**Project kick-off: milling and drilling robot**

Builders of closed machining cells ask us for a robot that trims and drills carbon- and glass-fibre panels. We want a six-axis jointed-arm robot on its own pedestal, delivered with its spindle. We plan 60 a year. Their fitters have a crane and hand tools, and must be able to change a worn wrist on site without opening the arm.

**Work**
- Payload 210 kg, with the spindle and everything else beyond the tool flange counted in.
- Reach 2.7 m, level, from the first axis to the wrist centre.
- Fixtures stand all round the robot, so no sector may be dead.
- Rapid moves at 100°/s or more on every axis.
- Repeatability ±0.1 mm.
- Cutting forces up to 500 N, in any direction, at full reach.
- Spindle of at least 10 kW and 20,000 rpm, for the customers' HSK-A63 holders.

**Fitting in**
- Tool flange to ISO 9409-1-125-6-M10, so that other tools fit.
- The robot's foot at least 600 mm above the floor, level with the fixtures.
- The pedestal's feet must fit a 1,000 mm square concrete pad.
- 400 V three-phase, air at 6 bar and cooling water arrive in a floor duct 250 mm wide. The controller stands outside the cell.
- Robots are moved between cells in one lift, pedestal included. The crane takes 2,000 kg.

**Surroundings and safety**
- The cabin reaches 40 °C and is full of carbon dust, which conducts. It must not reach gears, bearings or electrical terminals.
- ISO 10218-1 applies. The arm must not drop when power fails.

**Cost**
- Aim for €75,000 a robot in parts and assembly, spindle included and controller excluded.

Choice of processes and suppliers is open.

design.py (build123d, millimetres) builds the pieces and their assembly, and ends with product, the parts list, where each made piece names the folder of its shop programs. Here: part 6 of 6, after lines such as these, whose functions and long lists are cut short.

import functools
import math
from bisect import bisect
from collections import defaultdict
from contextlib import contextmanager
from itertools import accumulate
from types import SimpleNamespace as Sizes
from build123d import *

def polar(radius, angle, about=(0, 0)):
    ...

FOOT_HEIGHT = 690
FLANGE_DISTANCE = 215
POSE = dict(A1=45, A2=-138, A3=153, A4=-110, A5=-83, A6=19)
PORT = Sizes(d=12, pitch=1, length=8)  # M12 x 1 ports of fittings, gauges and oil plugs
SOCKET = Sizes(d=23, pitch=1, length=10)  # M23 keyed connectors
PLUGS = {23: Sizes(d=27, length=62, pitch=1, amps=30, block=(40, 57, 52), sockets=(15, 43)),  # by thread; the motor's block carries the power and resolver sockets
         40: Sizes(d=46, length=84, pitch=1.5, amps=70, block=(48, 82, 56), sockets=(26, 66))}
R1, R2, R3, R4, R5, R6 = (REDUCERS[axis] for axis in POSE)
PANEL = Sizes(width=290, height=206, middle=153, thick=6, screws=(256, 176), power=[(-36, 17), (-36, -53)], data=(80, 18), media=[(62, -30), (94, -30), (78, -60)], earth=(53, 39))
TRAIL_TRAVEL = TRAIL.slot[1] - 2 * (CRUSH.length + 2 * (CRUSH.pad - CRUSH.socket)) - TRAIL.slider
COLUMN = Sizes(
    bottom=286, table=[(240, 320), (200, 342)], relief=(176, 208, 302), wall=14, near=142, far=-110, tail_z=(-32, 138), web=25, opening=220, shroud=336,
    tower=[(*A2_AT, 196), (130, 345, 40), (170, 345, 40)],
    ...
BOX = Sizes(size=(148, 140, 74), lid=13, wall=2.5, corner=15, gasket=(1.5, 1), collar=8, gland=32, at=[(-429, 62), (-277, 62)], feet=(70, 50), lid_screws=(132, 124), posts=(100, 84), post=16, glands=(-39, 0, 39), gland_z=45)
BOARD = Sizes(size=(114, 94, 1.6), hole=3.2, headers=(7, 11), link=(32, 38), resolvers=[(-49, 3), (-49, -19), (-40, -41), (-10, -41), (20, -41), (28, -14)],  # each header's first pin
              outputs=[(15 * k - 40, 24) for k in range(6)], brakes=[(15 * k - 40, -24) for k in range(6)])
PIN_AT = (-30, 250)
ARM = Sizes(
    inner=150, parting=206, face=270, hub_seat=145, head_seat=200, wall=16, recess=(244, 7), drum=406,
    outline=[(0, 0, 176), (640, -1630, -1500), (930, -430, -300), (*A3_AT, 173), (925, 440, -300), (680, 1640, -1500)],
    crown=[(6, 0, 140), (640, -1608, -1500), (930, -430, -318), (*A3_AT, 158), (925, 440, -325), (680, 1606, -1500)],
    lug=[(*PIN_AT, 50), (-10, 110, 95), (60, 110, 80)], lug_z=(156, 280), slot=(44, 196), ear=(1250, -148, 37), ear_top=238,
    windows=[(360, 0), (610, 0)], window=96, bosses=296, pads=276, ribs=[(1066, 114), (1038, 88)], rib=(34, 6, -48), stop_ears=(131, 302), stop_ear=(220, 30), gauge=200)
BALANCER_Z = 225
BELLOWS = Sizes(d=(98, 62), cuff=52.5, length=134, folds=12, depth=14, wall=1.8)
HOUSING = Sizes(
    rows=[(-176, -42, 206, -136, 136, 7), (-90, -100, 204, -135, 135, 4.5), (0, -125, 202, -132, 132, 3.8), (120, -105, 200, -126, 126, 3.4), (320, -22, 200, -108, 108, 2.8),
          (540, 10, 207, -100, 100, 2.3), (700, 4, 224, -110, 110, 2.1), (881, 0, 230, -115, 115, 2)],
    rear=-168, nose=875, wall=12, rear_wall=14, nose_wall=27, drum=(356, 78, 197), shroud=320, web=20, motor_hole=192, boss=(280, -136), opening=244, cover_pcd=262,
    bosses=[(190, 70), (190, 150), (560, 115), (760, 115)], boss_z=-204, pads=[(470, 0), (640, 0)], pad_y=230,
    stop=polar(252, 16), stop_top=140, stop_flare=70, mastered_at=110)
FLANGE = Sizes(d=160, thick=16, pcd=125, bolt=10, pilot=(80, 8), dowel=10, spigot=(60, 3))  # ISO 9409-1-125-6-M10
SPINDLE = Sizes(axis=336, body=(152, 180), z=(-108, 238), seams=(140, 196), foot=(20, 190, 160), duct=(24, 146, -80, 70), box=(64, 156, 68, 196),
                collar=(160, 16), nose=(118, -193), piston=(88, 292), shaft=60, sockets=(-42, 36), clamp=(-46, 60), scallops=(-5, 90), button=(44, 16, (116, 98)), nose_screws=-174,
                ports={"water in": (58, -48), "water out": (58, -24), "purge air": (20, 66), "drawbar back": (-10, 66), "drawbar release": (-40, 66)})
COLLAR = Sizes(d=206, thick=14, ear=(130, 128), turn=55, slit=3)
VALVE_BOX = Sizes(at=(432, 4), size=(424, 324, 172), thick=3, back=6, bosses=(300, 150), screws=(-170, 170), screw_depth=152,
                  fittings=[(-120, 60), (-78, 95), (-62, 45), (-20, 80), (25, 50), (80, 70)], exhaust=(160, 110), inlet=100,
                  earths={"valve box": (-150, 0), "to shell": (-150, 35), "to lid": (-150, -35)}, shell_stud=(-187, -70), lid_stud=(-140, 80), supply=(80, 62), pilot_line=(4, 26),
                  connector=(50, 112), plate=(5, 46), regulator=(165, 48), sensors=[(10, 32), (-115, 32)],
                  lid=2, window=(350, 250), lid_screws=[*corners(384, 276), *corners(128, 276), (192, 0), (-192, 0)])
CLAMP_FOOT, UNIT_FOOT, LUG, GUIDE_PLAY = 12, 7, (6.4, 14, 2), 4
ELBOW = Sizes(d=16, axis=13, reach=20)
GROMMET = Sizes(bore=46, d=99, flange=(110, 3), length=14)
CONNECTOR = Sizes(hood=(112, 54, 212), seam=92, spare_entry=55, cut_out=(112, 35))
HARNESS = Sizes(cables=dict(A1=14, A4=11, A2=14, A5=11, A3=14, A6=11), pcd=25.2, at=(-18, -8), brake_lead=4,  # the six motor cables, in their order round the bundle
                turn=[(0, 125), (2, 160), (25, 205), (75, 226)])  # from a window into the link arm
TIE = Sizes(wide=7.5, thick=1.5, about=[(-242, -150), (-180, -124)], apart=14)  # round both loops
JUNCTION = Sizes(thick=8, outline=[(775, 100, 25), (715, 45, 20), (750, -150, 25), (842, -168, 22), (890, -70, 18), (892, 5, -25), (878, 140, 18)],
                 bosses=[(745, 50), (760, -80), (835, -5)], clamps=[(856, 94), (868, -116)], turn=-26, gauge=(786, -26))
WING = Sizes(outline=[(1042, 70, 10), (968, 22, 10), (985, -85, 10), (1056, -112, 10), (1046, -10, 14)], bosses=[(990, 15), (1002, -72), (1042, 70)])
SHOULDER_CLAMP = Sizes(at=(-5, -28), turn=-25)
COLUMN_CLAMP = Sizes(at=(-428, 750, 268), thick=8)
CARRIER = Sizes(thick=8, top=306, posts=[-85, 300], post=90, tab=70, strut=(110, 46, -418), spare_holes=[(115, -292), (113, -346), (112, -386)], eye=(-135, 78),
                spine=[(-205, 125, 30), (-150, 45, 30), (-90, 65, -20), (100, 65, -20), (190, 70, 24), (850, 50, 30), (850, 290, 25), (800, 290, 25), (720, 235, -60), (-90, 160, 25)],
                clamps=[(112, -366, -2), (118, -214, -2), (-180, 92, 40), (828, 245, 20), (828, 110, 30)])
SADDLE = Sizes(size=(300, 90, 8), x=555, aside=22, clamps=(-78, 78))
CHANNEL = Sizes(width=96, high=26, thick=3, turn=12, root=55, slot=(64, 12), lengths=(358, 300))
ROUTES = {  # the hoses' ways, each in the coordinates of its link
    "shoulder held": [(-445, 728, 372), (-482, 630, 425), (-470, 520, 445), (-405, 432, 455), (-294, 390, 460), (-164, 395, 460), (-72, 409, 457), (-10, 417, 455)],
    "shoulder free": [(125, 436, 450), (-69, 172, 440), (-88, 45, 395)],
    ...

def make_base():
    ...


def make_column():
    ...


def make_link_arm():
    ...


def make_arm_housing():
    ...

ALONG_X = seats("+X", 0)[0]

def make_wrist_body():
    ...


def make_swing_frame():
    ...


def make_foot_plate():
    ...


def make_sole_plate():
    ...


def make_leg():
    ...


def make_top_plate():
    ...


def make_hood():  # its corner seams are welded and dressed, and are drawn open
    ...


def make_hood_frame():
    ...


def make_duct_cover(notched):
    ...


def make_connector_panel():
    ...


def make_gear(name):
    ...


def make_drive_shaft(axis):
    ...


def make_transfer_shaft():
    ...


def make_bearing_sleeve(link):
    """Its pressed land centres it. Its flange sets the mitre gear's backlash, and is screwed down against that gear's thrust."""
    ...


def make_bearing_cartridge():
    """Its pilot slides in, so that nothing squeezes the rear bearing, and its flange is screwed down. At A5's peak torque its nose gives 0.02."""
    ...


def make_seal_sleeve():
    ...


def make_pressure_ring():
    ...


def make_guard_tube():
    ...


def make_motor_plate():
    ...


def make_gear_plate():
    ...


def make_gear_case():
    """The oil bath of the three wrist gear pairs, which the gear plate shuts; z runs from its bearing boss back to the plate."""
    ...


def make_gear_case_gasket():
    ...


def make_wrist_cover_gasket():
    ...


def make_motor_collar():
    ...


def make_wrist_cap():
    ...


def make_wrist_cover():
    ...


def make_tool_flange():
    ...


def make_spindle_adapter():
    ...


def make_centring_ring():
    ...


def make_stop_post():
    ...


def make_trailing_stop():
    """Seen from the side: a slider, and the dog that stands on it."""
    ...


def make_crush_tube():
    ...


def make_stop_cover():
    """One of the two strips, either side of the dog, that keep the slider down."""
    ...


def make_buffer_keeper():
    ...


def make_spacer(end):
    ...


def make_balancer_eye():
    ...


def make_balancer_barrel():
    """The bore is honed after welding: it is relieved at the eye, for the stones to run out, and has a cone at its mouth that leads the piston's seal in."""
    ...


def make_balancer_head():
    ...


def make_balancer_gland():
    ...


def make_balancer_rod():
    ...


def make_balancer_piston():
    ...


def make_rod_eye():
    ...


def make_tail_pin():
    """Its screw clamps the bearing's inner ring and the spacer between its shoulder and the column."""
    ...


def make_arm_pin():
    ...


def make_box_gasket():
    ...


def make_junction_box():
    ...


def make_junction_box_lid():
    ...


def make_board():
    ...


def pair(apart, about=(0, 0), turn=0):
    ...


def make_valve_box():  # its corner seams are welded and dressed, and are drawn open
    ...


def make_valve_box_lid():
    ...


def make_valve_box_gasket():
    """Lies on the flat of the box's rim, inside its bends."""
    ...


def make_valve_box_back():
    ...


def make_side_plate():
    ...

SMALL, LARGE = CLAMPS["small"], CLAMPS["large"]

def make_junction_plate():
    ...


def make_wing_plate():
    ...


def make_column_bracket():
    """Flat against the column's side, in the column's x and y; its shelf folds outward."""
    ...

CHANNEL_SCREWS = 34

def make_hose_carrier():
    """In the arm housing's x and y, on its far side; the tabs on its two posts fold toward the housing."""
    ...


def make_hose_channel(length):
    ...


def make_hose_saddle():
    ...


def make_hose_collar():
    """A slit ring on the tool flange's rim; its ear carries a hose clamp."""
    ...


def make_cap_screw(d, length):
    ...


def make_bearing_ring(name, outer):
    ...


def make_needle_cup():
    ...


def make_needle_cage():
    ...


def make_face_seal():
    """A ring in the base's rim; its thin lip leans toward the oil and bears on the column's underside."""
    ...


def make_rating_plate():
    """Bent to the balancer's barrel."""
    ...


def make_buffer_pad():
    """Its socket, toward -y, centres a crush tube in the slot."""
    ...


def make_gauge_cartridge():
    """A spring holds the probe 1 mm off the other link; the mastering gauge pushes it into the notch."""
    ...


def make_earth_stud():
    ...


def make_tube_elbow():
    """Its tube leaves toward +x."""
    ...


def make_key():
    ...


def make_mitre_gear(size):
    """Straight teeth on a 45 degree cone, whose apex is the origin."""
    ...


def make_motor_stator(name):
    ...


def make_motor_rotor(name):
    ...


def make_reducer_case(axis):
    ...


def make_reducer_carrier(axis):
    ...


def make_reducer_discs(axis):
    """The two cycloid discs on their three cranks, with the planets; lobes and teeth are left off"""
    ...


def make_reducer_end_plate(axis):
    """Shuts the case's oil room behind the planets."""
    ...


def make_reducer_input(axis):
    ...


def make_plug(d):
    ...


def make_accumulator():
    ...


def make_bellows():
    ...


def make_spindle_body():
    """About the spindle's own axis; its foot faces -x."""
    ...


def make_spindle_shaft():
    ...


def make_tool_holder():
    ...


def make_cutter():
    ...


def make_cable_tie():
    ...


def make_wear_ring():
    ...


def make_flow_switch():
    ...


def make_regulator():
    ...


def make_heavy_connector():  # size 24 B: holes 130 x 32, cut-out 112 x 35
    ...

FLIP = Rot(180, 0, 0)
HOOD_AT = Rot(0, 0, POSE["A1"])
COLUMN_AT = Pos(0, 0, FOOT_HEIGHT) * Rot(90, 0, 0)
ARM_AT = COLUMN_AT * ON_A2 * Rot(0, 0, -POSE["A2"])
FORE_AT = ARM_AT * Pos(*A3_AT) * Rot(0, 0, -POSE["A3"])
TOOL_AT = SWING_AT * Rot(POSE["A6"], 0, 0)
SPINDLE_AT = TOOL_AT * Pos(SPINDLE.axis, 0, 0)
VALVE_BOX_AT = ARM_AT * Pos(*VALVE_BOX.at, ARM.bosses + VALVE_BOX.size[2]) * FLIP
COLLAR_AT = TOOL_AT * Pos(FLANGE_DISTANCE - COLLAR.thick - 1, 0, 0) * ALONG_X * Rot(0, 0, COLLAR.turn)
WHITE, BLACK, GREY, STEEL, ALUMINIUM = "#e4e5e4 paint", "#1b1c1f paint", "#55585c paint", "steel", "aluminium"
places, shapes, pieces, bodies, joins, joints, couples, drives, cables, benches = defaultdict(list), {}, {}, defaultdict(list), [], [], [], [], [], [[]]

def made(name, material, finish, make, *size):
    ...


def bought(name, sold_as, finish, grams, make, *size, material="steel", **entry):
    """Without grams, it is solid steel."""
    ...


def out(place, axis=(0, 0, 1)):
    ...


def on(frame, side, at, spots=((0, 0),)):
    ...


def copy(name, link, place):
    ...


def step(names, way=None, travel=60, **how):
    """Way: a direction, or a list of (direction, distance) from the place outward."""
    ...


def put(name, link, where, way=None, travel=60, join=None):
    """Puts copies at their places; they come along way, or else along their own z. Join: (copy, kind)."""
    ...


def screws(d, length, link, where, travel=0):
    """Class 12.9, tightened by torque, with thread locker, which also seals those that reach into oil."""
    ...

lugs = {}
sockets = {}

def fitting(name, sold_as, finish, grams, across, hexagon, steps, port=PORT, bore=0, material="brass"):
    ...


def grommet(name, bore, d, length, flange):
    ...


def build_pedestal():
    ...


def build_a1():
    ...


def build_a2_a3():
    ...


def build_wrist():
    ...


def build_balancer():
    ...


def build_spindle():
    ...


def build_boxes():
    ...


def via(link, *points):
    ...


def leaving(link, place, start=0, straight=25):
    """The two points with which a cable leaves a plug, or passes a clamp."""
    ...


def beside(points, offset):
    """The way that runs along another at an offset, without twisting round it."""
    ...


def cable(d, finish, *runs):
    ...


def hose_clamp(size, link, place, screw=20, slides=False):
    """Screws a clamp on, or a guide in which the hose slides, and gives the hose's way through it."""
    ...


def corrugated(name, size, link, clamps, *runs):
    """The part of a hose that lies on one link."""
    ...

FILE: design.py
# Supplies, all fused in the controller's cabinet, whose two-channel circuit of stop buttons and cell doors takes the power off the drives and lets the brakes close:
#   400 V from six servo amplifiers, A1 to A3 18 A and 45 A at peak (4 x 6 mm2, 70 A plugs), A4 to A6 8 A and 21 A at peak (4 x 2.5 mm2, 30 A plugs), each with its earth core:
#       upper heavy connector (70 A), one uncut cable a motor with its screen bonded at both ends, each motor's power plug
#   24 V 1 A from each of six brake outputs, so that one axis can be freed alone: the same connector, a cable of 12 x 0.5 mm2, terminal board with its 33 V clamps,
#       a pair to the second hole in the seal of each motor's power plug
#   24 V 0.3 A and the data link: data connector, resolver board, each motor's resolver plug (resolver and thermistor)
#   400 V 30 A from the spindle's inverter, with earth, and 24 V 2 A: lower heavy connector, shoulder hose, valve box, rear elbow hose, the spindle's plugs
#   air at 6 bar, water out and back: the panel's three couplings, shoulder hose, regulator, valves and switches; on to the spindle's fittings,
#       the drawbar's two air lines in the rear elbow hose; water, through-tool air and, straight from the regulator, purge air in the front one
#   earth, 16 mm2, to screws of their own on the pedestal, the base, the column and the valve box's back, and from there to studs on its shell and its lid
# Both elbow hoses are fixed at the junction plate. The rear one slides in guides on the forearm, where A3's range draws up to 120 mm from the outer loop, which can spare 150;
# it is clamped at the carrier's nose and has 1140 from there to the spindle. The front one is clamped on the saddle, with 1120 in its arch, of which A3's range takes 1090.
# It slides in the guides on the strut and the nose: it has 800 from the nose to the collar and draws 340 more from the inner loop, which can spare 500.
# The loops' own spring and weight draw them back. The way round the wrist takes 700 to 730 with the wrist straight.
# The ranges are the bare robot's; with the spindle's hoses on, the controller keeps A4 and A6 within half a turn each way, and that way under 1140
def build_cables():
    black, blue, green, yellow = "#17181a rubber", "#1d6aa8 plastic", "#1f6b4a rubber", "#c9c22a plastic"
    (x, y, z), side = COLUMN_CLAMP.at, HOUSING.boss_z - CARRIER.thick
    put(made("Column bracket", "mild steel S235", BLACK, make_column_bracket), "column", COLUMN_AT * Pos(0, 0, COLUMN.near), out(COLUMN_AT, (0, 1, 0)))
    screws(8, 20, "column", on(COLUMN_AT, "+Z", COLUMN.near + COLUMN_CLAMP.thick, COLUMN.bracket_screws))
    column = hose_clamp("large", "column", on(COLUMN_AT, "+Y", y - LARGE.height, [(x, z)])[0] * Rot(0, 0, -90))
    shoulder = hose_clamp("large", "link arm", ARM_AT * Pos(*SHOULDER_CLAMP.at, ARM.bosses) * Rot(0, 0, SHOULDER_CLAMP.turn), 25)
    for name, make, high, spots in (("Junction plate", make_junction_plate, ARM.bosses, JUNCTION.bosses), ("Wing plate", make_wing_plate, ARM.pads, WING.bosses)):
        put(made(name, "mild steel S235", BLACK, make), "link arm", ARM_AT * Pos(0, 0, high), travel=20)
        screws(8, 20, "link arm", on(ARM_AT, "+Z", high + JUNCTION.thick, spots))
    junction = [hose_clamp("small", "link arm", place * Rot(0, 0, JUNCTION.turn)) for place in on(ARM_AT, "+Z", ARM.bosses + JUNCTION.thick, JUNCTION.clamps)]
    gauge = fitting("Air gauge", "pressure gauge 63 mm, 10 bar, back entry M12x1", "black plastic", 160, 22, 22, ((64, 26), (70, 8), (58, 2)))
    put(gauge, "link arm", ARM_AT * Pos(*JUNCTION.gauge, ARM.bosses + JUNCTION.thick))
    put(made("Hose saddle", "mild steel S235", BLACK, make_hose_saddle), "forearm", on(FORE_AT, "+Y", HOUSING.pad_y, [(SADDLE.x, -SADDLE.aside)]))
    screws(8, 20, "forearm", on(FORE_AT, "+Y", HOUSING.pad_y + SADDLE.size[2], HOUSING.pads))
    saddle = [hose_clamp("small", "forearm", places["Hose saddle"][0] * Pos(at, SADDLE.aside, SADDLE.size[2]) * Rot(0, 0, 90), slides=k == 0) for k, at in enumerate(SADDLE.clamps)]
    put(made("Hose carrier", "structural steel S355", BLACK, make_hose_carrier), "forearm", FORE_AT * Pos(0, 0, side), out(FORE_AT * FLIP))
    screws(10, 25, "forearm", on(FORE_AT, "-Z", side, HOUSING.bosses))
    outer, inner, rear, upper, lower = (hose_clamp("small", "forearm", FORE_AT * Pos(u, v, side) * Rot(0, 0, turn) * FLIP, slides=k < 4) for k, (u, v, turn) in enumerate(CARRIER.clamps))
    for name, post, length in zip(("Long hose guard", "Short hose guard"), CARRIER.posts, CHANNEL.lengths):
        root = on(FORE_AT, "+Y", CARRIER.top, [(post, side + CARRIER.tab - 25)])[0] * Rot(0, 0, CHANNEL.turn)
        put(made(name, "aluminium 5052-H32", "#3c3f48 paint", make_hose_channel, length), "forearm", root * Pos(0, CHANNEL.root - length / 2))
        screws(8, 12, "forearm", on(root, "+Z", CHANNEL.thick, pair(CHANNEL_SCREWS)), 60)
    collar = hose_clamp("small", "tool", on(COLLAR_AT, "+X", COLLAR.ear[1], [(0, COLLAR.thick / 2)])[0] * Rot(0, 0, 90), 25)
    spindle = hose_clamp("small", "tool", on(SPINDLE_AT, "+Y", SPINDLE.body[1] / 2, [SPINDLE.clamp])[0], 25)

    flat = lambda name: via("forearm", *[(u, v, side - SMALL.height) for u, v in ROUTES[name]])
    held = corrugated("Shoulder hose", "large", "column", [column], column.way, via("column", *ROUTES["shoulder held"]))
    free = via("column", ROUTES["shoulder free"][0]) + via("link arm", *ROUTES["shoulder free"][1:]) + shoulder.way
    (_, a), (_, b) = held[-2:]
    wear_ring = bought("Wear ring", f"split wear ring clip for {LARGE.hose} mm corrugated hose", "black plastic", 124, make_wear_ring, material="PA6")
    put(wear_ring, "column", Plane((a + b) / 2, z_dir=b - a).location, travel=40, join=("Shoulder hose-1", "clamp"))
    cable(LARGE.hose - 2, black, held[-1:], free)
    cable(44, black, shoulder.way[-1:], via("link arm", (110, -25, 368)), leaving("link arm", on(VALVE_BOX_AT, "-X", 30 - VALVE_BOX.size[0] / 2, [(0, VALVE_BOX.inlet)])[0], straight=50)[::-1])
    loops = [corrugated("Outer loop hose", "small", "forearm", [lower], saddle[0].way, via("forearm", ROUTES["over"][0]), flat("outer in"), rear.way[::-1], flat("outer round"), outer.way, flat("outer on"), lower.way),
             corrugated("Inner loop hose", "small", "forearm", [saddle[1]], saddle[1].way, via("forearm", ROUTES["over"][1]), flat("inner round"), inner.way, flat("inner on"), upper.way)]
    tie_at = FORE_AT * Plane((*TIE.about[0], side - SMALL.height), Vector(TIE.about[1]) - Vector(TIE.about[0])).location * Rot(90, 0, 0)
    tie = bought("Cable tie", f"cable tie {TIE.wide} x 370", "black plastic", 5, make_cable_tie, material="PA6", flexible=True)
    ties = [copy(tie, "forearm", tie_at * Pos(0, 0, way * TIE.apart / 2)) for way in (-1, 1)]
    step(ties, in_place="tied")
    joins.extend([each, "Inner loop hose-1", "tie"] for each in ties)  # the outer loop slides through them
    for name, clamp, loop, end in zip(("Rear", "Front"), junction, loops, (via("tool", (-259, 228, 117)) + spindle.way, collar.way)):
        arch = corrugated(f"{name} arch hose", "small", "link arm", [clamp], clamp.way, via("link arm", *ROUTES[f"{name} arch"]))
        cable(SMALL.hose - 2, black, arch[-1:], via("forearm", *ROUTES[f"{name} free"]), loop[:1])
        for run in (arch, loop):
            cable(30, black, run)
        run = [("wrist" if k else link, at) for k, (link, at) in enumerate(via("forearm", *ROUTES[f"{name} run"]))]
        cable(SMALL.hose, black, loop[-2:], run, end)
        for (_, a), (_, b) in zip(run[1::2], run[2::2]):  # the free hose's wear sleeves
            cable(SMALL.ring - 8, black, leaving("wrist", Plane((a + b) / 2, z_dir=b - a).location, -SMALL.width / 2, SMALL.width))
    rear_end, front_end = spindle.way[-1:] + via("tool", (25, 140, 85), (40, 125, 160)), collar.way[-1:] + via("tool", (-30, 114, 170))
    for d, name, high, way in ((8, "Spindle signal plug", 98, [(62, 95, 260), (66, 20, 312), (90, -34, 322)]), (13, "Spindle power plug", 138, [(70, 112, 280), (96, 74, 356)])):
        cable(d, black, rear_end, via("tool", *way), leaving("tool", places[name][0], high, 12)[::-1])
    cable(8, black, front_end, via("tool", (20, 114, 235), (54, 84, 305), (50, 24, 352), (10, 2, 378)), leaving("tool", places["Coolant union"][0], 68, 8)[::-1])
    for port, place in zip(SPINDLE.ports, places["Spindle fitting"]):
        x, y = SPINDLE.ports[port]
        over = [(x - 14, 104, 250), (x - 2, 40, 284 - y / 2)] if "water" in port else [(x + 10, 108, 250), (x + 4, 88, 288)]
        cable(8, blue, rear_end if "drawbar" in port else front_end, via("tool", *over), leaving("tool", place, 18, 16)[::-1])

    air = [leaving("link arm", place, 50, 12) for place in places["Tube coupling"][len(PANEL.media):]]
    for k, points in ((1, [(760, 125, 385)]), (2, [(765, 100, 405)]), (3, [(745, -10, 400), (785, -70, 385)]), (4, [(755, -50, 415), (800, -90, 378)]), (5, [(770, -85, 380)])):
        cable(10, blue, air[k], via("link arm", *points), junction[k > 2].way[:1])
    pilot_line, supply, regulator_inlet = (leaving("link arm", place, 18, 6) for place in places["Tube fitting"])
    near_outlet, far_outlet = (leaving("link arm", place * Pos(0, 0, ELBOW.axis) * ALONG_X, ELBOW.reach, 8) for place in places["Tube elbow"])
    cable(10, blue, supply, via("link arm", (514, -240, 410), (534, -278, 415), (574, -284, 419)), regulator_inlet[::-1])
    cable(8, blue, near_outlet, via("link arm", (697, -145, 452), (730, -95, 442), (735, -40, 440), (696, -3, 442)), pilot_line[::-1])  # to the pressure switch
    cable(8, blue, far_outlet, via("link arm", (720, -168, 392), (770, -150, 396), (800, -110, 375)), junction[1].way[:1])  # purge air, which is never shut off
    cable(6, blue, air[0], via("link arm", (722, 105, 380), (690, 70, 320), (690, 20, 285), (740, -15, 282), (*JUNCTION.gauge, ARM.bosses - 3)))
    cable(15, black, junction[0].way[:1], via("link arm", (770, 140, 375), (728, 180, 392), (700, 265, 370), (640, 335, 356), (585, 348, 356), (560, 348, 356)))
    inside = lambda *points: [("link arm", (VALVE_BOX_AT * Pos(*point)).position) for point in points]
    behind = lambda name, k=-1: leaving("link arm", places[name][k] * FLIP, PORT.length * (k >= 0), 30)
    lug = lambda name: leaving("link arm", lugs[name] * Pos(LUG[1] / 2 + 2, 0))
    inlet, valves, module = inside((-182, 0, VALVE_BOX.inlet), (-150, 0, VALVE_BOX.inlet)), inside((130, -70, 135), (160, -50, 125)), lambda x: inside((x, 70, 117), (x, 70, 85))
    for d, finish, start, end in ((15, black, inlet + inside((-125, -100, 95), (-60, -130, 80), (25, -122, 85)), behind("Heavy connector")),  # inside the valve box
                                  (6, yellow, inlet, lug("valve box")), (6, yellow, lug("to shell"), lug("shell")), (6, yellow, lug("to lid") + inside((-170, 110, 105), (-110, 120, 60)), lug("lid")),
                                  (10, blue, inlet, behind("Tube fitting", 1)), (10, blue, behind("Air regulator"), valves), (8, blue, behind("Tube fitting", 0), behind("Pressure switch")),
                                  (10, blue, inlet, behind("Flow switch")), (6, black, inlet, module(-50)), (5, black, module(-30), behind("Pressure switch")),
                                  (5, black, module(10), behind("Flow switch")), (6, black, module(50), inside((50, -25, 135), (50, 0, 120)))):
        cable(d, finish, start, end[::-1])
    sources = [behind("Air regulator"), *[inside((90 - 28 * k, -70, 86), (100 - 28 * k, -70, 60)) for k in range(3)], inlet, behind("Flow switch")]
    for source, place in zip(sources, places["Tube coupling"][len(PANEL.media):]):  # the gauge, the drawbar's two lines, through-tool air, water out and water back
        cable(8, blue, source, leaving("link arm", place * FLIP, PORT.length)[::-1])

    power = [place * Pos(CONNECTOR.hood[0] / 2 + 22, 0, CONNECTOR.hood[2] - 30) * ALONG_X for place in places["Heavy connector"][:2]]
    from_duct = lambda y: via("frame", (-375, -290 - y, 16), (-420, -255 - y, 170), (-520, -190 - y, 430))
    for d, finish, y, place in zip((24, 26), (black, "#2c3f5c rubber"), (26, -22), power):
        cable(d, finish, from_duct(y), via("frame", (-520, -190 - y, 690 + y)), leaving("frame", place, 0, 40)[::-1])
    cable(12, "grey rubber", from_duct(0), via("frame", (-590, -130, 720), (-540, -100, 895), (-460, -85, 890)), leaving("frame", places["Data connector"][0], 80)[::-1])
    rising = lambda place, x, z: leaving("frame", place * FLIP, 8) + via("frame", (-170, (HOOD_AT.inverse() * place).position.Y * 0.7, FOOT_HEIGHT + 65)) \
        + via("column", (x - 55, 45, z + 55), (x - 14, 72, z + 14), (x, 125, z), (x, 150, z), (x, 355, z), (x, 380, z))
    for k, place in enumerate(places["Tube coupling"][:len(PANEL.media)]):
        cable(10, blue, via("frame", (-345, -290 - 11 * k, 8), (-395, -262 - 11 * k, 170), (-460, -200 - 11 * k, 430), (-455, -120 - 11 * k, 720)), leaving("frame", place, 50, 50)[::-1])
        cable(10, blue, rising(place, *polar(27, -70 + 24 * k)), via("column", (8, 480, 5), (5, 560, 15)))
    for y, lug, way in zip((-248, -238), places["Earth lug"], ([(-445, -145, 720), (-415, -145, 760)], [(-445, -130, 800), (-400, -90, 915)])):
        cable(6, yellow, via("frame", (-395, y, 4), (-440, y + 50, 160), (-450, y + 120, 430), *way), leaving("frame", lug, 2)[::-1])
    cable(26, black, rising(places["Heavy connector"][1], 15, 14), via("column", (5, 560, 15)))
    cable(40, black, via("column", (5, 560, 15), (-25, 675, 20), (-190, 762, 90), (-375, 762, 140)), held)
    for power_socket, resolver_socket in sockets.values():
        d = power_socket.d
        name = bought("Power plug" if d == SOCKET.d else "Main power plug", f"keyed M{d} power plug, {PLUGS[d].amps} A, with earth", "#c9b48a plastic", d * d / 4.8, make_plug, d, material="brass")
        put(name, power_socket.link, power_socket.place, travel=16)
        put(bought("Resolver plug", "keyed M23 resolver plug, 12 poles", "nickel", 110, make_plug, SOCKET.d, material="brass"), resolver_socket.link, resolver_socket.place, travel=16)
    glands = [leaving("column", place, -12, 52) for place in places["Cable gland"]]
    headers = [[BOARD.link], BOARD.resolvers[:2], BOARD.resolvers[2:], BOARD.outputs, BOARD.brakes[:2], BOARD.brakes[2:]]
    for k, (gland, spots) in enumerate(zip(glands, headers)):  # inside the boxes, each cable's cores fan out to their headers
        board_at, inlet = places["Junction box"][k // 3] * Pos(0, 0, BOX.post + BOARD.size[2]), BOX.glands[k % 3]
        for x, y in spots:
            way = [(inlet, 42, 30), ((inlet + x) / 2, min((42 + y) / 2, 26), 48), (x, y, 30), (x, y, BOARD.headers[k // 3])]
            cable(4, "grey rubber", gland[:1], [("column", (board_at * Pos(*at)).position) for at in way])
    cable(6, yellow, rising(places["Heavy connector"][0], -15, -32), via("column", (-32, 450, -46), (-75, 482, -54), (-115, 496, -50)), leaving("column", lugs["column"], 2)[:1])
    put(grommet("Arm grommet", GROMMET.bore, GROMMET.d, GROMMET.length, GROMMET.flange), "link arm", on(ARM_AT, "-Z", ARM.inner, ARM.windows), travel=30, join=("Link arm-1", "press"))
    holder = hose_clamp("harness", "forearm", FORE_AT * Pos(*CARRIER.clamps[1][:2], HOUSING.boss_z))
    (low, _), (high, _) = ARM.windows
    up = rising(places["Heavy connector"][0], *HARNESS.at) + via("column", *ROUTES["well"])
    through = via("link arm", *ROUTES["to the window"], *[(low + x, 0, z) for x, z in HARNESS.turn], *[(high - x, 0, z) for x, z in HARNESS.turn[::-1]])
    across = up + via("column", *ROUTES["A2 slack"]) + through + via("link arm", *ROUTES["A3 slack"]) + via("forearm", (300, -208, -170))
    trunk = across + holder.way[::-4] + via("forearm", (-30, -192, -170), (-120, -122, -166))
    lanes = {name: beside(trunk, polar(HARNESS.pcd / 2, 60 * k)) for k, name in enumerate(HARNESS.cables)}
    plug = lambda name, k: leaving(sockets[name][k].link, sockets[name][k].place, PLUGS[sockets[name][k].d].length, 12)[::-1]
    # The boxes take only the resolvers' and the brakes' cables; those for A3 to A6 go on in the places that the A1 and A2 motor cables leave in the bundle
    cable(8, green, rising(places["Data connector"][0], -16, 18), via("column", (-38, 440, 16), (-47, 500, -32), (-90, 546, -60), (-380, 590, -100), (-440, 635, -105)), glands[0][::-1])
    conduit = via("column", *ROUTES["A1 slack"]) + leaving("column", places["Cable gland"][3], 31, 12)[::-1]
    cable(10, black, rising(places["Heavy connector"][0], -4, -33), conduit, glands[3][:1])
    cable(22, black, conduit[1:])
    overs = [via("column", (x + 50, 655, -120), (-110, y, -190), (0, y + 36, -200)) for (x, _), y in zip(BOX.at, (700, 684))]
    for d, finish, (_, near, onward), over, lane in zip((12, 8), (green, black), (glands[:3], glands[3:]), overs, ("A1", "A2")):
        cable(d - 2, finish, near, over)
        cable(d, finish, onward, via("column", *[(u, v + 3 * d - 30, w) for u, v, w in ROUTES["from the boxes"]]), lanes[lane][len(up):])
    for name, d in HARNESS.cables.items():
        link, parts_at = sockets[name][0].link, len(dict(A1=up, A2=up, A3=across).get(name, trunk))
        tail = via(link, *ROUTES[f"{name} motor"])
        resolver_from, brake_from = (over[-1:] for over in overs) if link == "column" else (lanes[lane][parts_at - 1:parts_at] for lane in ("A1", "A2"))
        apart = plug(name, 1)[0][1] - plug(name, 0)[0][1]
        cable(d, black, lanes[name][:parts_at], tail, plug(name, 0))
        cable(HARNESS.brake_lead, black, brake_from, beside(tail + plug(name, 0), ((d + HARNESS.brake_lead) / 2, 0)))
        cable(6, green, resolver_from, [(link, at + apart / 2) for _, at in tail], plug(name, 1))


# Mastering, since a resolver repeats with every turn of its motor: the gauge cartridges find their notches at A2 = -90 and A3 = 110. A gauge pin passes through both links' holes
# at A1 = A4 = A5 = 0, and a bar with two pins lines up the holes in the flange's rim and the swing frame at A6 = -55.
def toward(**angles):
    return {name: angle - POSE.get(name, 0) for name, angle in angles.items()}


if __name__ == "__main__":
    for build in (build_pedestal, build_a1, build_a2_a3, build_wrist, build_spindle, build_boxes, build_balancer, build_cables):
        build()
    assembly = Compound(children=[
        *[place * make_foot_plate() for place in places["Foot plate"]],  # Foot plate
        places["Sole plate"][0] * make_sole_plate(),  # Sole plate-1
        *[place * make_leg() for place in places["Leg"]],  # Leg
        places["Top plate"][0] * make_top_plate(),  # Top plate-1
        *[place * shapes["Anchor"] for place in places["Anchor"]],  # Anchor
        *[place * shapes["Anchor resin"] for place in places["Anchor resin"]],  # Anchor resin
        *[place * shapes["Anchor washer"] for place in places["Anchor washer"]],  # Anchor washer
        *[place * shapes["Anchor nut"] for place in places["Anchor nut"]],  # Anchor nut
        places["Duct end cover"][0] * make_duct_cover(True),  # Duct end cover-1
        *[place * make_duct_cover(False) for place in places["Duct cover"]],  # Duct cover
        *[place * shapes["Locating pin"] for place in places["Locating pin"]],  # Locating pin
        places["A1 reducer input gear"][0] * make_reducer_input("A1"),  # A1 reducer input gear-1

        places["A1 reducer carrier"][0] * make_reducer_carrier("A1"),  # A1 reducer carrier-1
        places["A1 reducer end plate"][0] * make_reducer_end_plate("A1"),  # A1 reducer end plate-1
        places["A1 reducer cycloid stage"][0] * make_reducer_discs("A1"),  # A1 reducer cycloid stage-1
        places["A1 reducer case"][0] * make_reducer_case("A1"),  # A1 reducer case-1
        places["A1 reducer seal"][0] * shapes["A1 reducer seal"],  # A1 reducer seal-1
        *[place * shapes["A1 reducer main bearing"] for place in places["A1 reducer main bearing"]],  # A1 reducer main bearing
        places["A1 reducer O-ring"][0] * shapes["A1 reducer O-ring"],  # A1 reducer O-ring-1
        places["A1 wheel"][0] * make_gear("A1 wheel"),  # A1 wheel-1
        places["Rotating column"][0] * make_column(),  # Rotating column-1
        places["Shaft seal 385x425"][0] * shapes["Shaft seal 385x425"],  # Shaft seal 385x425-1
        places["Guard tube"][0] * make_guard_tube(),  # Guard tube-1
        *[place * make_cap_screw(16, 140) for place in places["Screw M16x140"]],  # Screw M16x140
        *[place * shapes["Sealing cap 26"] for place in places["Sealing cap 26"]],  # Sealing cap 26
        places["Shaft seal 90x110"][0] * shapes["Shaft seal 90x110"],  # Shaft seal 90x110-1
        *[place * shapes["Flush oil plug"] for place in places["Flush oil plug"]],  # Flush oil plug
        places["Base"][0] * make_base(),  # Base-1
        places["A1 face seal"][0] * make_face_seal(),  # A1 face seal-1
        *[place * make_buffer_pad() for place in places["Stop buffer"]],  # Stop buffer
        *[place * make_crush_tube() for place in places["Crush tube"]],  # Crush tube
        places["Trailing stop"][0] * make_trailing_stop(),  # Trailing stop-1
        *[place * make_stop_cover() for place in places["Stop cover"]],  # Stop cover
        *[place * make_buffer_keeper() for place in places["Buffer keeper"]],  # Buffer keeper
        *[place * make_cap_screw(8, 20) for place in places["Screw M8x20"]],  # Screw M8x20
        *[place * make_cap_screw(12, 55) for place in places["Screw M12x55"]],  # Screw M12x55
        *[place * shapes["Foot bolt"] for place in places["Foot bolt"]],  # Foot bolt
        *[place * make_cap_screw(8, 12) for place in places["Screw M8x12"]],  # Screw M8x12
        places["Connector panel"][0] * make_connector_panel(),  # Connector panel-1
        *[place * make_cap_screw(8, 16) for place in places["Screw M8x16"]],  # Screw M8x16
        *[place * make_heavy_connector() for place in places["Heavy connector"]],  # Heavy connector
        *[place * make_cap_screw(5, 12) for place in places["Screw M5x12"]],  # Screw M5x12
        places["Data connector"][0] * shapes["Data connector"],  # Data connector-1
        *[place * shapes["Tube coupling"] for place in places["Tube coupling"]],  # Tube coupling
        *[place * shapes["Earth lug"] for place in places["Earth lug"]],  # Earth lug
        *[place * shapes["Earth washer"] for place in places["Earth washer"]],  # Earth washer
        *[place * make_motor_stator("Main motor") for place in places["Main motor stator"]],  # Main motor stator
        *[place * make_motor_rotor("Main motor") for place in places["Main motor rotor"]],  # Main motor rotor
        *[place * shapes["Main motor brake"] for place in places["Main motor brake"]],  # Main motor brake
        *[place * shapes["Main motor resolver"] for place in places["Main motor resolver"]],  # Main motor resolver
        *[place * shapes["Main motor lid"] for place in places["Main motor lid"]],  # Main motor lid
        *[place * shapes["Main motor ball race"] for place in places["Main motor ball race"]],  # Main motor ball race
        places["A1 pinion"][0] * make_gear("A1 pinion"),  # A1 pinion-1
        *[place * make_cap_screw(10, 35) for place in places["Screw M10x35"]],  # Screw M10x35
        *[place * make_stop_post() for place in places["Stop post"]],  # Stop post
        *[place * shapes["Stop sleeve"] for place in places["Stop sleeve"]],  # Stop sleeve
        places["Link arm"][0] * make_link_arm(),  # Link arm-1
        *[place * make_gauge_cartridge() for place in places["Gauge cartridge"]],  # Gauge cartridge
        places["A2 reducer input gear"][0] * make_reducer_input("A2"),  # A2 reducer input gear-1
        places["A2 reducer carrier"][0] * make_reducer_carrier("A2"),  # A2 reducer carrier-1
        places["A2 reducer end plate"][0] * make_reducer_end_plate("A2"),  # A2 reducer end plate-1
        places["A2 reducer cycloid stage"][0] * make_reducer_discs("A2"),  # A2 reducer cycloid stage-1
        places["A2 reducer case"][0] * make_reducer_case("A2"),  # A2 reducer case-1
        places["A2 reducer seal"][0] * shapes["A2 reducer seal"],  # A2 reducer seal-1
        *[place * shapes["A2 reducer main bearing"] for place in places["A2 reducer main bearing"]],  # A2 reducer main bearing
        *[place * make_cap_screw(12, 50) for place in places["Screw M12x50"]],  # Screw M12x50
        places["A3 reducer input gear"][0] * make_reducer_input("A3"),  # A3 reducer input gear-1
        places["A3 reducer carrier"][0] * make_reducer_carrier("A3"),  # A3 reducer carrier-1
        places["A3 reducer end plate"][0] * make_reducer_end_plate("A3"),  # A3 reducer end plate-1
        places["A3 reducer cycloid stage"][0] * make_reducer_discs("A3"),  # A3 reducer cycloid stage-1
        places["A3 reducer case"][0] * make_reducer_case("A3"),  # A3 reducer case-1
        places["A3 reducer seal"][0] * shapes["A3 reducer seal"],  # A3 reducer seal-1
        *[place * shapes["A3 reducer main bearing"] for place in places["A3 reducer main bearing"]],  # A3 reducer main bearing
        *[place * make_cap_screw(12, 45) for place in places["Screw M12x45"]],  # Screw M12x45
        *[place * shapes["Long oil plug"] for place in places["Long oil plug"]],  # Long oil plug
        *[place * make_cap_screw(16, 50) for place in places["Screw M16x50"]],  # Screw M16x50
        places["Motor plate"][0] * make_motor_plate(),  # Motor plate-1
        *[place * make_cap_screw(10, 40) for place in places["Screw M10x40"]],  # Screw M10x40
        places["A2 motor stator"][0] * make_motor_stator("A2 motor"),  # A2 motor stator-1
        places["A2 motor rotor"][0] * make_motor_rotor("A2 motor"),  # A2 motor rotor-1
        places["A2 motor brake"][0] * shapes["A2 motor brake"],  # A2 motor brake-1
        places["A2 motor resolver"][0] * shapes["A2 motor resolver"],  # A2 motor resolver-1
        places["A2 motor lid"][0] * shapes["A2 motor lid"],  # A2 motor lid-1
        *[place * shapes["A2 motor ball race"] for place in places["A2 motor ball race"]],  # A2 motor ball race
        *[place * make_cap_screw(12, 30) for place in places["Screw M12x30"]],  # Screw M12x30
        places["Arm housing"][0] * make_arm_housing(),  # Arm housing-1
        *[place * shapes["Dowel 10x24"] for place in places["Dowel 10x24"]],  # Dowel 10x24
        *[place * shapes["Diamond pin 10x24"] for place in places["Diamond pin 10x24"]],  # Diamond pin 10x24
        *[place * shapes["Dowel 8x16"] for place in places["Dowel 8x16"]],  # Dowel 8x16
        *[place * shapes["Diamond pin 8x16"] for place in places["Diamond pin 8x16"]],  # Diamond pin 8x16
        places["Pressure ring"][0] * make_pressure_ring(),  # Pressure ring-1
        *[place * make_cap_screw(10, 30) for place in places["Screw M10x30"]],  # Screw M10x30
        *[place * make_motor_collar() for place in places["Motor collar"]],  # Motor collar
        *[place * make_cap_screw(6, 12) for place in places["Screw M6x12"]],  # Screw M6x12
        places["A4 drive shaft"][0] * make_drive_shaft("A4"),  # A4 drive shaft-1
        *[place * make_key() for place in places["Key"]],  # Key
        places["A4 reducer input gear"][0] * make_reducer_input("A4"),  # A4 reducer input gear-1
        places["A4 reducer carrier"][0] * make_reducer_carrier("A4"),  # A4 reducer carrier-1
        places["A4 reducer end plate"][0] * make_reducer_end_plate("A4"),  # A4 reducer end plate-1
        places["A4 reducer cycloid stage"][0] * make_reducer_discs("A4"),  # A4 reducer cycloid stage-1
        places["A4 reducer case"][0] * make_reducer_case("A4"),  # A4 reducer case-1
        places["A4 reducer seal"][0] * shapes["A4 reducer seal"],  # A4 reducer seal-1
        *[place * shapes["A4 reducer main bearing"] for place in places["A4 reducer main bearing"]],  # A4 reducer main bearing
        places["A4 reducer O-ring"][0] * shapes["A4 reducer O-ring"],  # A4 reducer O-ring-1
        places["Shaft seal 40x52"][0] * shapes["Shaft seal 40x52"],  # Shaft seal 40x52-1
        places["Seal sleeve"][0] * make_seal_sleeve(),  # Seal sleeve-1
        *[place * make_cap_screw(6, 16) for place in places["Screw M6x16"]],  # Screw M6x16
        *[place * make_cap_screw(12, 80) for place in places["Screw M12x80"]],  # Screw M12x80
        places["Bearing cartridge"][0] * make_bearing_cartridge(),  # Bearing cartridge-1
        *[place * make_bearing_ring("6006", True) for place in places["Bearing 6006 outer ring"]],  # Bearing 6006 outer ring
        *[place * make_bearing_ring("6006", False) for place in places["Bearing 6006 inner ring"]],  # Bearing 6006 inner ring
        places["A5 drive shaft"][0] * make_drive_shaft("A5"),  # A5 drive shaft-1
        *[place * make_mitre_gear("large") for place in places["Large mitre gear"]],  # Large mitre gear
        places["Shaft seal 15x22"][0] * shapes["Shaft seal 15x22"],  # Shaft seal 15x22-1
        *[place * make_needle_cup() for place in places["Needle cup"]],  # Needle cup
        *[place * make_needle_cage() for place in places["Needle cage"]],  # Needle cage
        *[place * shapes["Thrust washer"] for place in places["Thrust washer"]],  # Thrust washer
        places["Thrust cage"][0] * shapes["Thrust cage"],  # Thrust cage-1
        places["A6 drive shaft"][0] * make_drive_shaft("A6"),  # A6 drive shaft-1
        *[place * make_bearing_ring("6702", True) for place in places["Bearing 6702 outer ring"]],  # Bearing 6702 outer ring
        *[place * make_bearing_ring("6702", False) for place in places["Bearing 6702 inner ring"]],  # Bearing 6702 inner ring
        *[place * make_mitre_gear("small") for place in places["Small mitre gear"]],  # Small mitre gear
        places["Wrist body"][0] * make_wrist_body(),  # Wrist body-1
        *[place * make_cap_screw(8, 50) for place in places["Screw M8x50"]],  # Screw M8x50
        places["Swing frame"][0] * make_swing_frame(),  # Swing frame-1
        places["A5 reducer input gear"][0] * make_reducer_input("A5"),  # A5 reducer input gear-1
        places["A5 reducer carrier"][0] * make_reducer_carrier("A5"),  # A5 reducer carrier-1
        places["A5 reducer end plate"][0] * make_reducer_end_plate("A5"),  # A5 reducer end plate-1
        places["A5 reducer cycloid stage"][0] * make_reducer_discs("A5"),  # A5 reducer cycloid stage-1
        places["A5 reducer case"][0] * make_reducer_case("A5"),  # A5 reducer case-1
        places["A5 reducer seal"][0] * shapes["A5 reducer seal"],  # A5 reducer seal-1
        *[place * shapes["A5 reducer main bearing"] for place in places["A5 reducer main bearing"]],  # A5 reducer main bearing
        *[place * shapes["A5 reducer O-ring"] for place in places["A5 reducer O-ring"]],  # A5 reducer O-ring
        *[place * make_cap_screw(12, 70) for place in places["Screw M12x70"]],  # Screw M12x70
        places["Wrist cap"][0] * make_wrist_cap(),  # Wrist cap-1
        places["Oil plug"][0] * shapes["Oil plug"],  # Oil plug-1
        places["Bearing sleeve"][0] * make_bearing_sleeve("wrist"),  # Bearing sleeve-1
        places["Cross sleeve"][0] * make_bearing_sleeve("swing"),  # Cross sleeve-1
        *[place * make_cap_screw(4, 16) for place in places["Screw M4x16"]],  # Screw M4x16
        *[place * make_bearing_ring("6202", True) for place in places["Bearing 6202 outer ring"]],  # Bearing 6202 outer ring
        *[place * make_bearing_ring("6202", False) for place in places["Bearing 6202 inner ring"]],  # Bearing 6202 inner ring
        *[place * make_transfer_shaft() for place in places["Transfer shaft"]],  # Transfer shaft
        *[place * shapes["Shaft seal 55x72"] for place in places["Shaft seal 55x72"]],  # Shaft seal 55x72
        *[place * make_bearing_ring("61911", True) for place in places["Bearing 61911 outer ring"]],  # Bearing 61911 outer ring
        *[place * make_bearing_ring("61911", False) for place in places["Bearing 61911 inner ring"]],  # Bearing 61911 inner ring
        *[place * make_gear("Transfer wheel") for place in places["Transfer wheel"]],  # Transfer wheel
        places["Wrist cover gasket"][0] * make_wrist_cover_gasket(),  # Wrist cover gasket-1
        places["Wrist cover"][0] * make_wrist_cover(),  # Wrist cover-1
        places["A6 reducer input gear"][0] * make_reducer_input("A6"),  # A6 reducer input gear-1
        places["A6 reducer carrier"][0] * make_reducer_carrier("A6"),  # A6 reducer carrier-1
        places["A6 reducer end plate"][0] * make_reducer_end_plate("A6"),  # A6 reducer end plate-1
        places["A6 reducer cycloid stage"][0] * make_reducer_discs("A6"),  # A6 reducer cycloid stage-1
        places["A6 reducer case"][0] * make_reducer_case("A6"),  # A6 reducer case-1
        places["A6 reducer seal"][0] * shapes["A6 reducer seal"],  # A6 reducer seal-1
        *[place * shapes["A6 reducer main bearing"] for place in places["A6 reducer main bearing"]],  # A6 reducer main bearing
        places["A6 reducer O-ring"][0] * shapes["A6 reducer O-ring"],  # A6 reducer O-ring-1
        *[place * make_cap_screw(8, 30) for place in places["Screw M8x30"]],  # Screw M8x30
        places["Sealing cap 30"][0] * shapes["Sealing cap 30"],  # Sealing cap 30-1
        places["Tool flange"][0] * make_tool_flange(),  # Tool flange-1
        places["Gear case"][0] * make_gear_case(),  # Gear case-1
        places["A4 wheel"][0] * make_gear("A4 wheel"),  # A4 wheel-1
        places["Shaft seal 40x47"][0] * shapes["Shaft seal 40x47"],  # Shaft seal 40x47-1
        places["Bearing 61908 outer ring"][0] * make_bearing_ring("61908", True),  # Bearing 61908 outer ring-1
        places["Bearing 61908 inner ring"][0] * make_bearing_ring("61908", False),  # Bearing 61908 inner ring-1
        places["A5 wheel"][0] * make_gear("A5 wheel"),  # A5 wheel-1
        places["Shaft seal 20x32"][0] * shapes["Shaft seal 20x32"],  # Shaft seal 20x32-1
        places["Bearing 61804 outer ring"][0] * make_bearing_ring("61804", True),  # Bearing 61804 outer ring-1
        places["Bearing 61804 inner ring"][0] * make_bearing_ring("61804", False),  # Bearing 61804 inner ring-1
        *[place * make_bearing_ring("61905", True) for place in places["Bearing 61905 outer ring"]],  # Bearing 61905 outer ring
        *[place * make_bearing_ring("61905", False) for place in places["Bearing 61905 inner ring"]],  # Bearing 61905 inner ring
        places["A6 wheel"][0] * make_gear("A6 wheel"),  # A6 wheel-1
        places["Sealing cap 16"][0] * shapes["Sealing cap 16"],  # Sealing cap 16-1
        places["Gear case gasket"][0] * make_gear_case_gasket(),  # Gear case gasket-1
        places["Gear plate"][0] * make_gear_plate(),  # Gear plate-1
        *[place * make_cap_screw(5, 16) for place in places["Screw M5x16"]],  # Screw M5x16
        places["A6 motor O-ring"][0] * shapes["A6 motor O-ring"],  # A6 motor O-ring-1
        *[place * shapes["Wrist motor O-ring"] for place in places["Wrist motor O-ring"]],  # Wrist motor O-ring
        places["A6 motor stator"][0] * make_motor_stator("A6 motor"),  # A6 motor stator-1
        places["A6 motor rotor"][0] * make_motor_rotor("A6 motor"),  # A6 motor rotor-1
        places["A6 motor brake"][0] * shapes["A6 motor brake"],  # A6 motor brake-1
        places["A6 motor resolver"][0] * shapes["A6 motor resolver"],  # A6 motor resolver-1
        places["A6 motor lid"][0] * shapes["A6 motor lid"],  # A6 motor lid-1
        *[place * shapes["A6 motor ball race"] for place in places["A6 motor ball race"]],  # A6 motor ball race
        places["A6 pinion"][0] * make_gear("A6 pinion"),  # A6 pinion-1
        *[place * make_cap_screw(6, 20) for place in places["Screw M6x20"]],  # Screw M6x20
        *[place * make_motor_stator("Wrist motor") for place in places["Wrist motor stator"]],  # Wrist motor stator
        *[place * make_motor_rotor("Wrist motor") for place in places["Wrist motor rotor"]],  # Wrist motor rotor
        *[place * shapes["Wrist motor brake"] for place in places["Wrist motor brake"]],  # Wrist motor brake
        *[place * shapes["Wrist motor resolver"] for place in places["Wrist motor resolver"]],  # Wrist motor resolver
        *[place * shapes["Wrist motor lid"] for place in places["Wrist motor lid"]],  # Wrist motor lid
        *[place * shapes["Wrist motor ball race"] for place in places["Wrist motor ball race"]],  # Wrist motor ball race
        *[place * make_gear("Wrist pinion") for place in places["Wrist pinion"]],  # Wrist pinion
        *[place * make_cap_screw(8, 25) for place in places["Screw M8x25"]],  # Screw M8x25
        places["Hose collar"][0] * make_hose_collar(),  # Hose collar-1
        places["Screw M6x40"][0] * make_cap_screw(6, 40),  # Screw M6x40-1
        places["Flange dowel"][0] * shapes["Flange dowel"],  # Flange dowel-1
        places["Centring ring"][0] * make_centring_ring(),  # Centring ring-1
        places["Spindle adapter"][0] * make_spindle_adapter(),  # Spindle adapter-1
        places["Spindle body"][0] * make_spindle_body(),  # Spindle body-1
        places["Spindle shaft"][0] * make_spindle_shaft(),  # Spindle shaft-1
        *[place * make_cap_screw(5, 8) for place in places["Screw M5x8"]],  # Screw M5x8
        places["Tool holder"][0] * make_tool_holder(),  # Tool holder-1
        places["Cutter"][0] * make_cutter(),  # Cutter-1
        places["Coolant union"][0] * shapes["Coolant union"],  # Coolant union-1
        *[place * shapes["Spindle fitting"] for place in places["Spindle fitting"]],  # Spindle fitting
        places["Spindle signal plug"][0] * shapes["Spindle signal plug"],  # Spindle signal plug-1
        places["Spindle power plug"][0] * shapes["Spindle power plug"],  # Spindle power plug-1
        *[place * make_junction_box() for place in places["Junction box"]],  # Junction box
        *[place * shapes["Box washer"] for place in places["Box washer"]],  # Box washer
        places["Resolver board"][0] * make_board(),  # Resolver board-1
        *[place * shapes["Tapping screw 2.9"] for place in places["Tapping screw 2.9"]],  # Tapping screw 2.9
        *[place * shapes["Cable gland"] for place in places["Cable gland"]],  # Cable gland
        *[place * shapes["Gland nut"] for place in places["Gland nut"]],  # Gland nut
        *[place * make_box_gasket() for place in places["Box gasket"]],  # Box gasket
        *[place * make_junction_box_lid() for place in places["Junction box lid"]],  # Junction box lid
        *[place * shapes["Tapping screw 4.2"] for place in places["Tapping screw 4.2"]],  # Tapping screw 4.2
        places["Terminal board"][0] * make_board(),  # Terminal board-1
        places["Valve box back"][0] * make_valve_box_back(),  # Valve box back-1
        places["Valve terminal"][0] * shapes["Valve terminal"],  # Valve terminal-1
        places["Fieldbus module"][0] * shapes["Fieldbus module"],  # Fieldbus module-1
        places["Valve box"][0] * make_valve_box(),  # Valve box-1
        *[place * make_earth_stud() for place in places["Earth stud"]],  # Earth stud
        *[place * shapes["Nut M6"] for place in places["Nut M6"]],  # Nut M6
        *[place * shapes["Tube fitting"] for place in places["Tube fitting"]],  # Tube fitting
        *[place * make_tube_elbow() for place in places["Tube elbow"]],  # Tube elbow
        *[place * shapes["Coupling nut"] for place in places["Coupling nut"]],  # Coupling nut
        places["Exhaust filter"][0] * shapes["Exhaust filter"],  # Exhaust filter-1
        places["Inlet grommet"][0] * shapes["Inlet grommet"],  # Inlet grommet-1
        places["Air regulator"][0] * make_regulator(),  # Air regulator-1
        *[place * shapes["Nut M5"] for place in places["Nut M5"]],  # Nut M5
        places["Flow switch"][0] * make_flow_switch(),  # Flow switch-1
        places["Pressure switch"][0] * shapes["Pressure switch"],  # Pressure switch-1
        places["Side plate"][0] * make_side_plate(),  # Side plate-1
        places["Regulator knob"][0] * shapes["Regulator knob"],  # Regulator knob-1
        places["Valve box gasket"][0] * make_valve_box_gasket(),  # Valve box gasket-1
        places["Valve box lid"][0] * make_valve_box_lid(),  # Valve box lid-1
        *[place * make_cap_screw(4, 8) for place in places["Screw M4x8"]],  # Screw M4x8
        *[place * make_cap_screw(6, 10) for place in places["Screw M6x10"]],  # Screw M6x10
        places["Hood frame"][0] * make_hood_frame(),  # Hood frame-1
        places["Hood"][0] * make_hood(),  # Hood-1
        places["Balancer barrel"][0] * make_balancer_barrel(),  # Balancer barrel-1
        places["Balancer eye"][0] * make_balancer_eye(),  # Balancer eye-1
        places["Balancer head"][0] * make_balancer_head(),  # Balancer head-1
        places["Bearing SL045010 outer ring"][0] * make_bearing_ring("SL045010", True),  # Bearing SL045010 outer ring-1
        places["Bearing SL045010 inner ring"][0] * make_bearing_ring("SL045010", False),  # Bearing SL045010 inner ring-1
        places["Tail spacer"][0] * make_spacer("Tail"),  # Tail spacer-1
        places["Balancer piston"][0] * make_balancer_piston(),  # Balancer piston-1
        places["Piston seal"][0] * shapes["Piston seal"],  # Piston seal-1
        *[place * shapes["Guide ring"] for place in places["Guide ring"]],  # Guide ring
        places["Balancer rod"][0] * make_balancer_rod(),  # Balancer rod-1
        places["Balancer gland"][0] * make_balancer_gland(),  # Balancer gland-1
        places["Rod seal"][0] * shapes["Rod seal"],  # Rod seal-1
        places["Rod bush"][0] * shapes["Rod bush"],  # Rod bush-1
        places["Gland O-ring"][0] * shapes["Gland O-ring"],  # Gland O-ring-1
        places["Rating plate"][0] * make_rating_plate(),  # Rating plate-1
        places["Bellows"][0] * make_bellows(),  # Bellows-1
        places["Rod eye"][0] * make_rod_eye(),  # Rod eye-1
        places["Bearing BS2207 outer ring"][0] * make_bearing_ring("BS2207", True),  # Bearing BS2207 outer ring-1
        places["Bearing BS2207 inner ring"][0] * make_bearing_ring("BS2207", False),  # Bearing BS2207 inner ring-1
        *[place * make_spacer("Rod") for place in places["Rod spacer"]],  # Rod spacer
        *[place * shapes["Grease nipple"] for place in places["Grease nipple"]],  # Grease nipple
        places["Burst disc"][0] * shapes["Burst disc"],  # Burst disc-1
        *[place * make_accumulator() for place in places["Accumulator"]],  # Accumulator
        places["Oil gauge"][0] * shapes["Oil gauge"],  # Oil gauge-1
        places["Filling coupling"][0] * shapes["Filling coupling"],  # Filling coupling-1
        places["Tail pin"][0] * make_tail_pin(),  # Tail pin-1
        places["Screw M10x130"][0] * make_cap_screw(10, 130),  # Screw M10x130-1
        places["Arm pin"][0] * make_arm_pin(),  # Arm pin-1
        places["Column bracket"][0] * make_column_bracket(),  # Column bracket-1
        *[place * shapes["Large hose clamp"] for place in places["Large hose clamp"]],  # Large hose clamp
        places["Junction plate"][0] * make_junction_plate(),  # Junction plate-1
        places["Wing plate"][0] * make_wing_plate(),  # Wing plate-1
        *[place * shapes["Small hose clamp"] for place in places["Small hose clamp"]],  # Small hose clamp
        places["Air gauge"][0] * shapes["Air gauge"],  # Air gauge-1
        places["Hose saddle"][0] * make_hose_saddle(),  # Hose saddle-1
        *[place * shapes["Hose guide"] for place in places["Hose guide"]],  # Hose guide
        places["Hose carrier"][0] * make_hose_carrier(),  # Hose carrier-1
        *[place * make_cap_screw(10, 25) for place in places["Screw M10x25"]],  # Screw M10x25
        places["Long hose guard"][0] * shapes["Long hose guard"],  # Long hose guard-1
        places["Short hose guard"][0] * shapes["Short hose guard"],  # Short hose guard-1
        places["Shoulder hose"][0] * shapes["Shoulder hose"],  # Shoulder hose-1
        places["Wear ring"][0] * make_wear_ring(),  # Wear ring-1
        places["Outer loop hose"][0] * shapes["Outer loop hose"],  # Outer loop hose-1
        places["Inner loop hose"][0] * shapes["Inner loop hose"],  # Inner loop hose-1
        *[place * make_cable_tie() for place in places["Cable tie"]],  # Cable tie
        places["Rear arch hose"][0] * shapes["Rear arch hose"],  # Rear arch hose-1
        places["Front arch hose"][0] * shapes["Front arch hose"],  # Front arch hose-1
        *[place * make_plug(40) for place in places["Main power plug"]],  # Main power plug
        *[place * make_plug(23) for place in places["Resolver plug"]],  # Resolver plug
        *[place * make_plug(23) for place in places["Power plug"]],  # Power plug
        *[place * shapes["Arm grommet"] for place in places["Arm grommet"]],  # Arm grommet
        places["Harness hose clamp"][0] * shapes["Harness hose clamp"],  # Harness hose clamp-1
    ])
    product = {
        "name": "Six-axis milling and drilling robot",
        "yearly": 60,
        "pieces": pieces, "bodies": bodies, "joins": joins, "joints": joints, "couples": couples, "drives": drives,
        "loops": [{"between": ["rod", "link arm"], "at": tuple((ARM_AT * Pos(*PIN_AT, BALANCER_Z)).position), "axis": out(ARM_AT)}],
        "followers": [{"joint": "trailing stop", "between": ["Trailing stop-1", "Rotating column-1"], "pushed": True}],
        "stops": [{"joint": "trailing stop", "at": at, "between": ["Trailing stop-1", f"Stop buffer-{k}"]} for k, at in ((1, 0), (3, -TRAIL_TRAVEL))],
        "springs": [{"copy": "Bellows-1", "from": ["balancer", tuple(places["Bellows"][0].position)], "to": ["rod", tuple((places["Bellows"][0] * Pos(0, 0, BELLOWS.length)).position)]}],
        "tools": [{"on": "Tool flange-1", "at": tuple((TOOL_AT * Pos(FLANGE_DISTANCE, 0, 0)).position), "payload_kg": 210}],
        "cables": cables,
        "order": benches[0],
        "show": [{"move": toward(A1=0, A2=-75, A3=105, A4=0, A5=30, A6=-90), "seconds": 2},
                 {"move": toward(A2=-69, A3=109, A5=40, spindle=1800), "seconds": 0.8},
                 {"move": toward(A1=55, spindle=5400), "seconds": 1.6, "steady": True},
                 {"move": toward(A2=-77, A3=102, A5=25, spindle=6480), "seconds": 0.7},
                 {"move": toward(**POSE), "seconds": 1.6}],
        "stands": False,
        "mounted": [name for name in bodies["frame"] if name.rpartition("-")[0] in ("Foot plate", "Duct cover", "Duct end cover")],
        "spec": {"grams": 1070000 + 560000, "volts": 400, "mates": [["Tool flange-1", f"PCD {FLANGE.pcd}"]], "loads": [{"in": "Balancer barrel-1", "bar": 315}]},  # the bare robot, and an estimate for pedestal, hood, hose package and spindle
    }
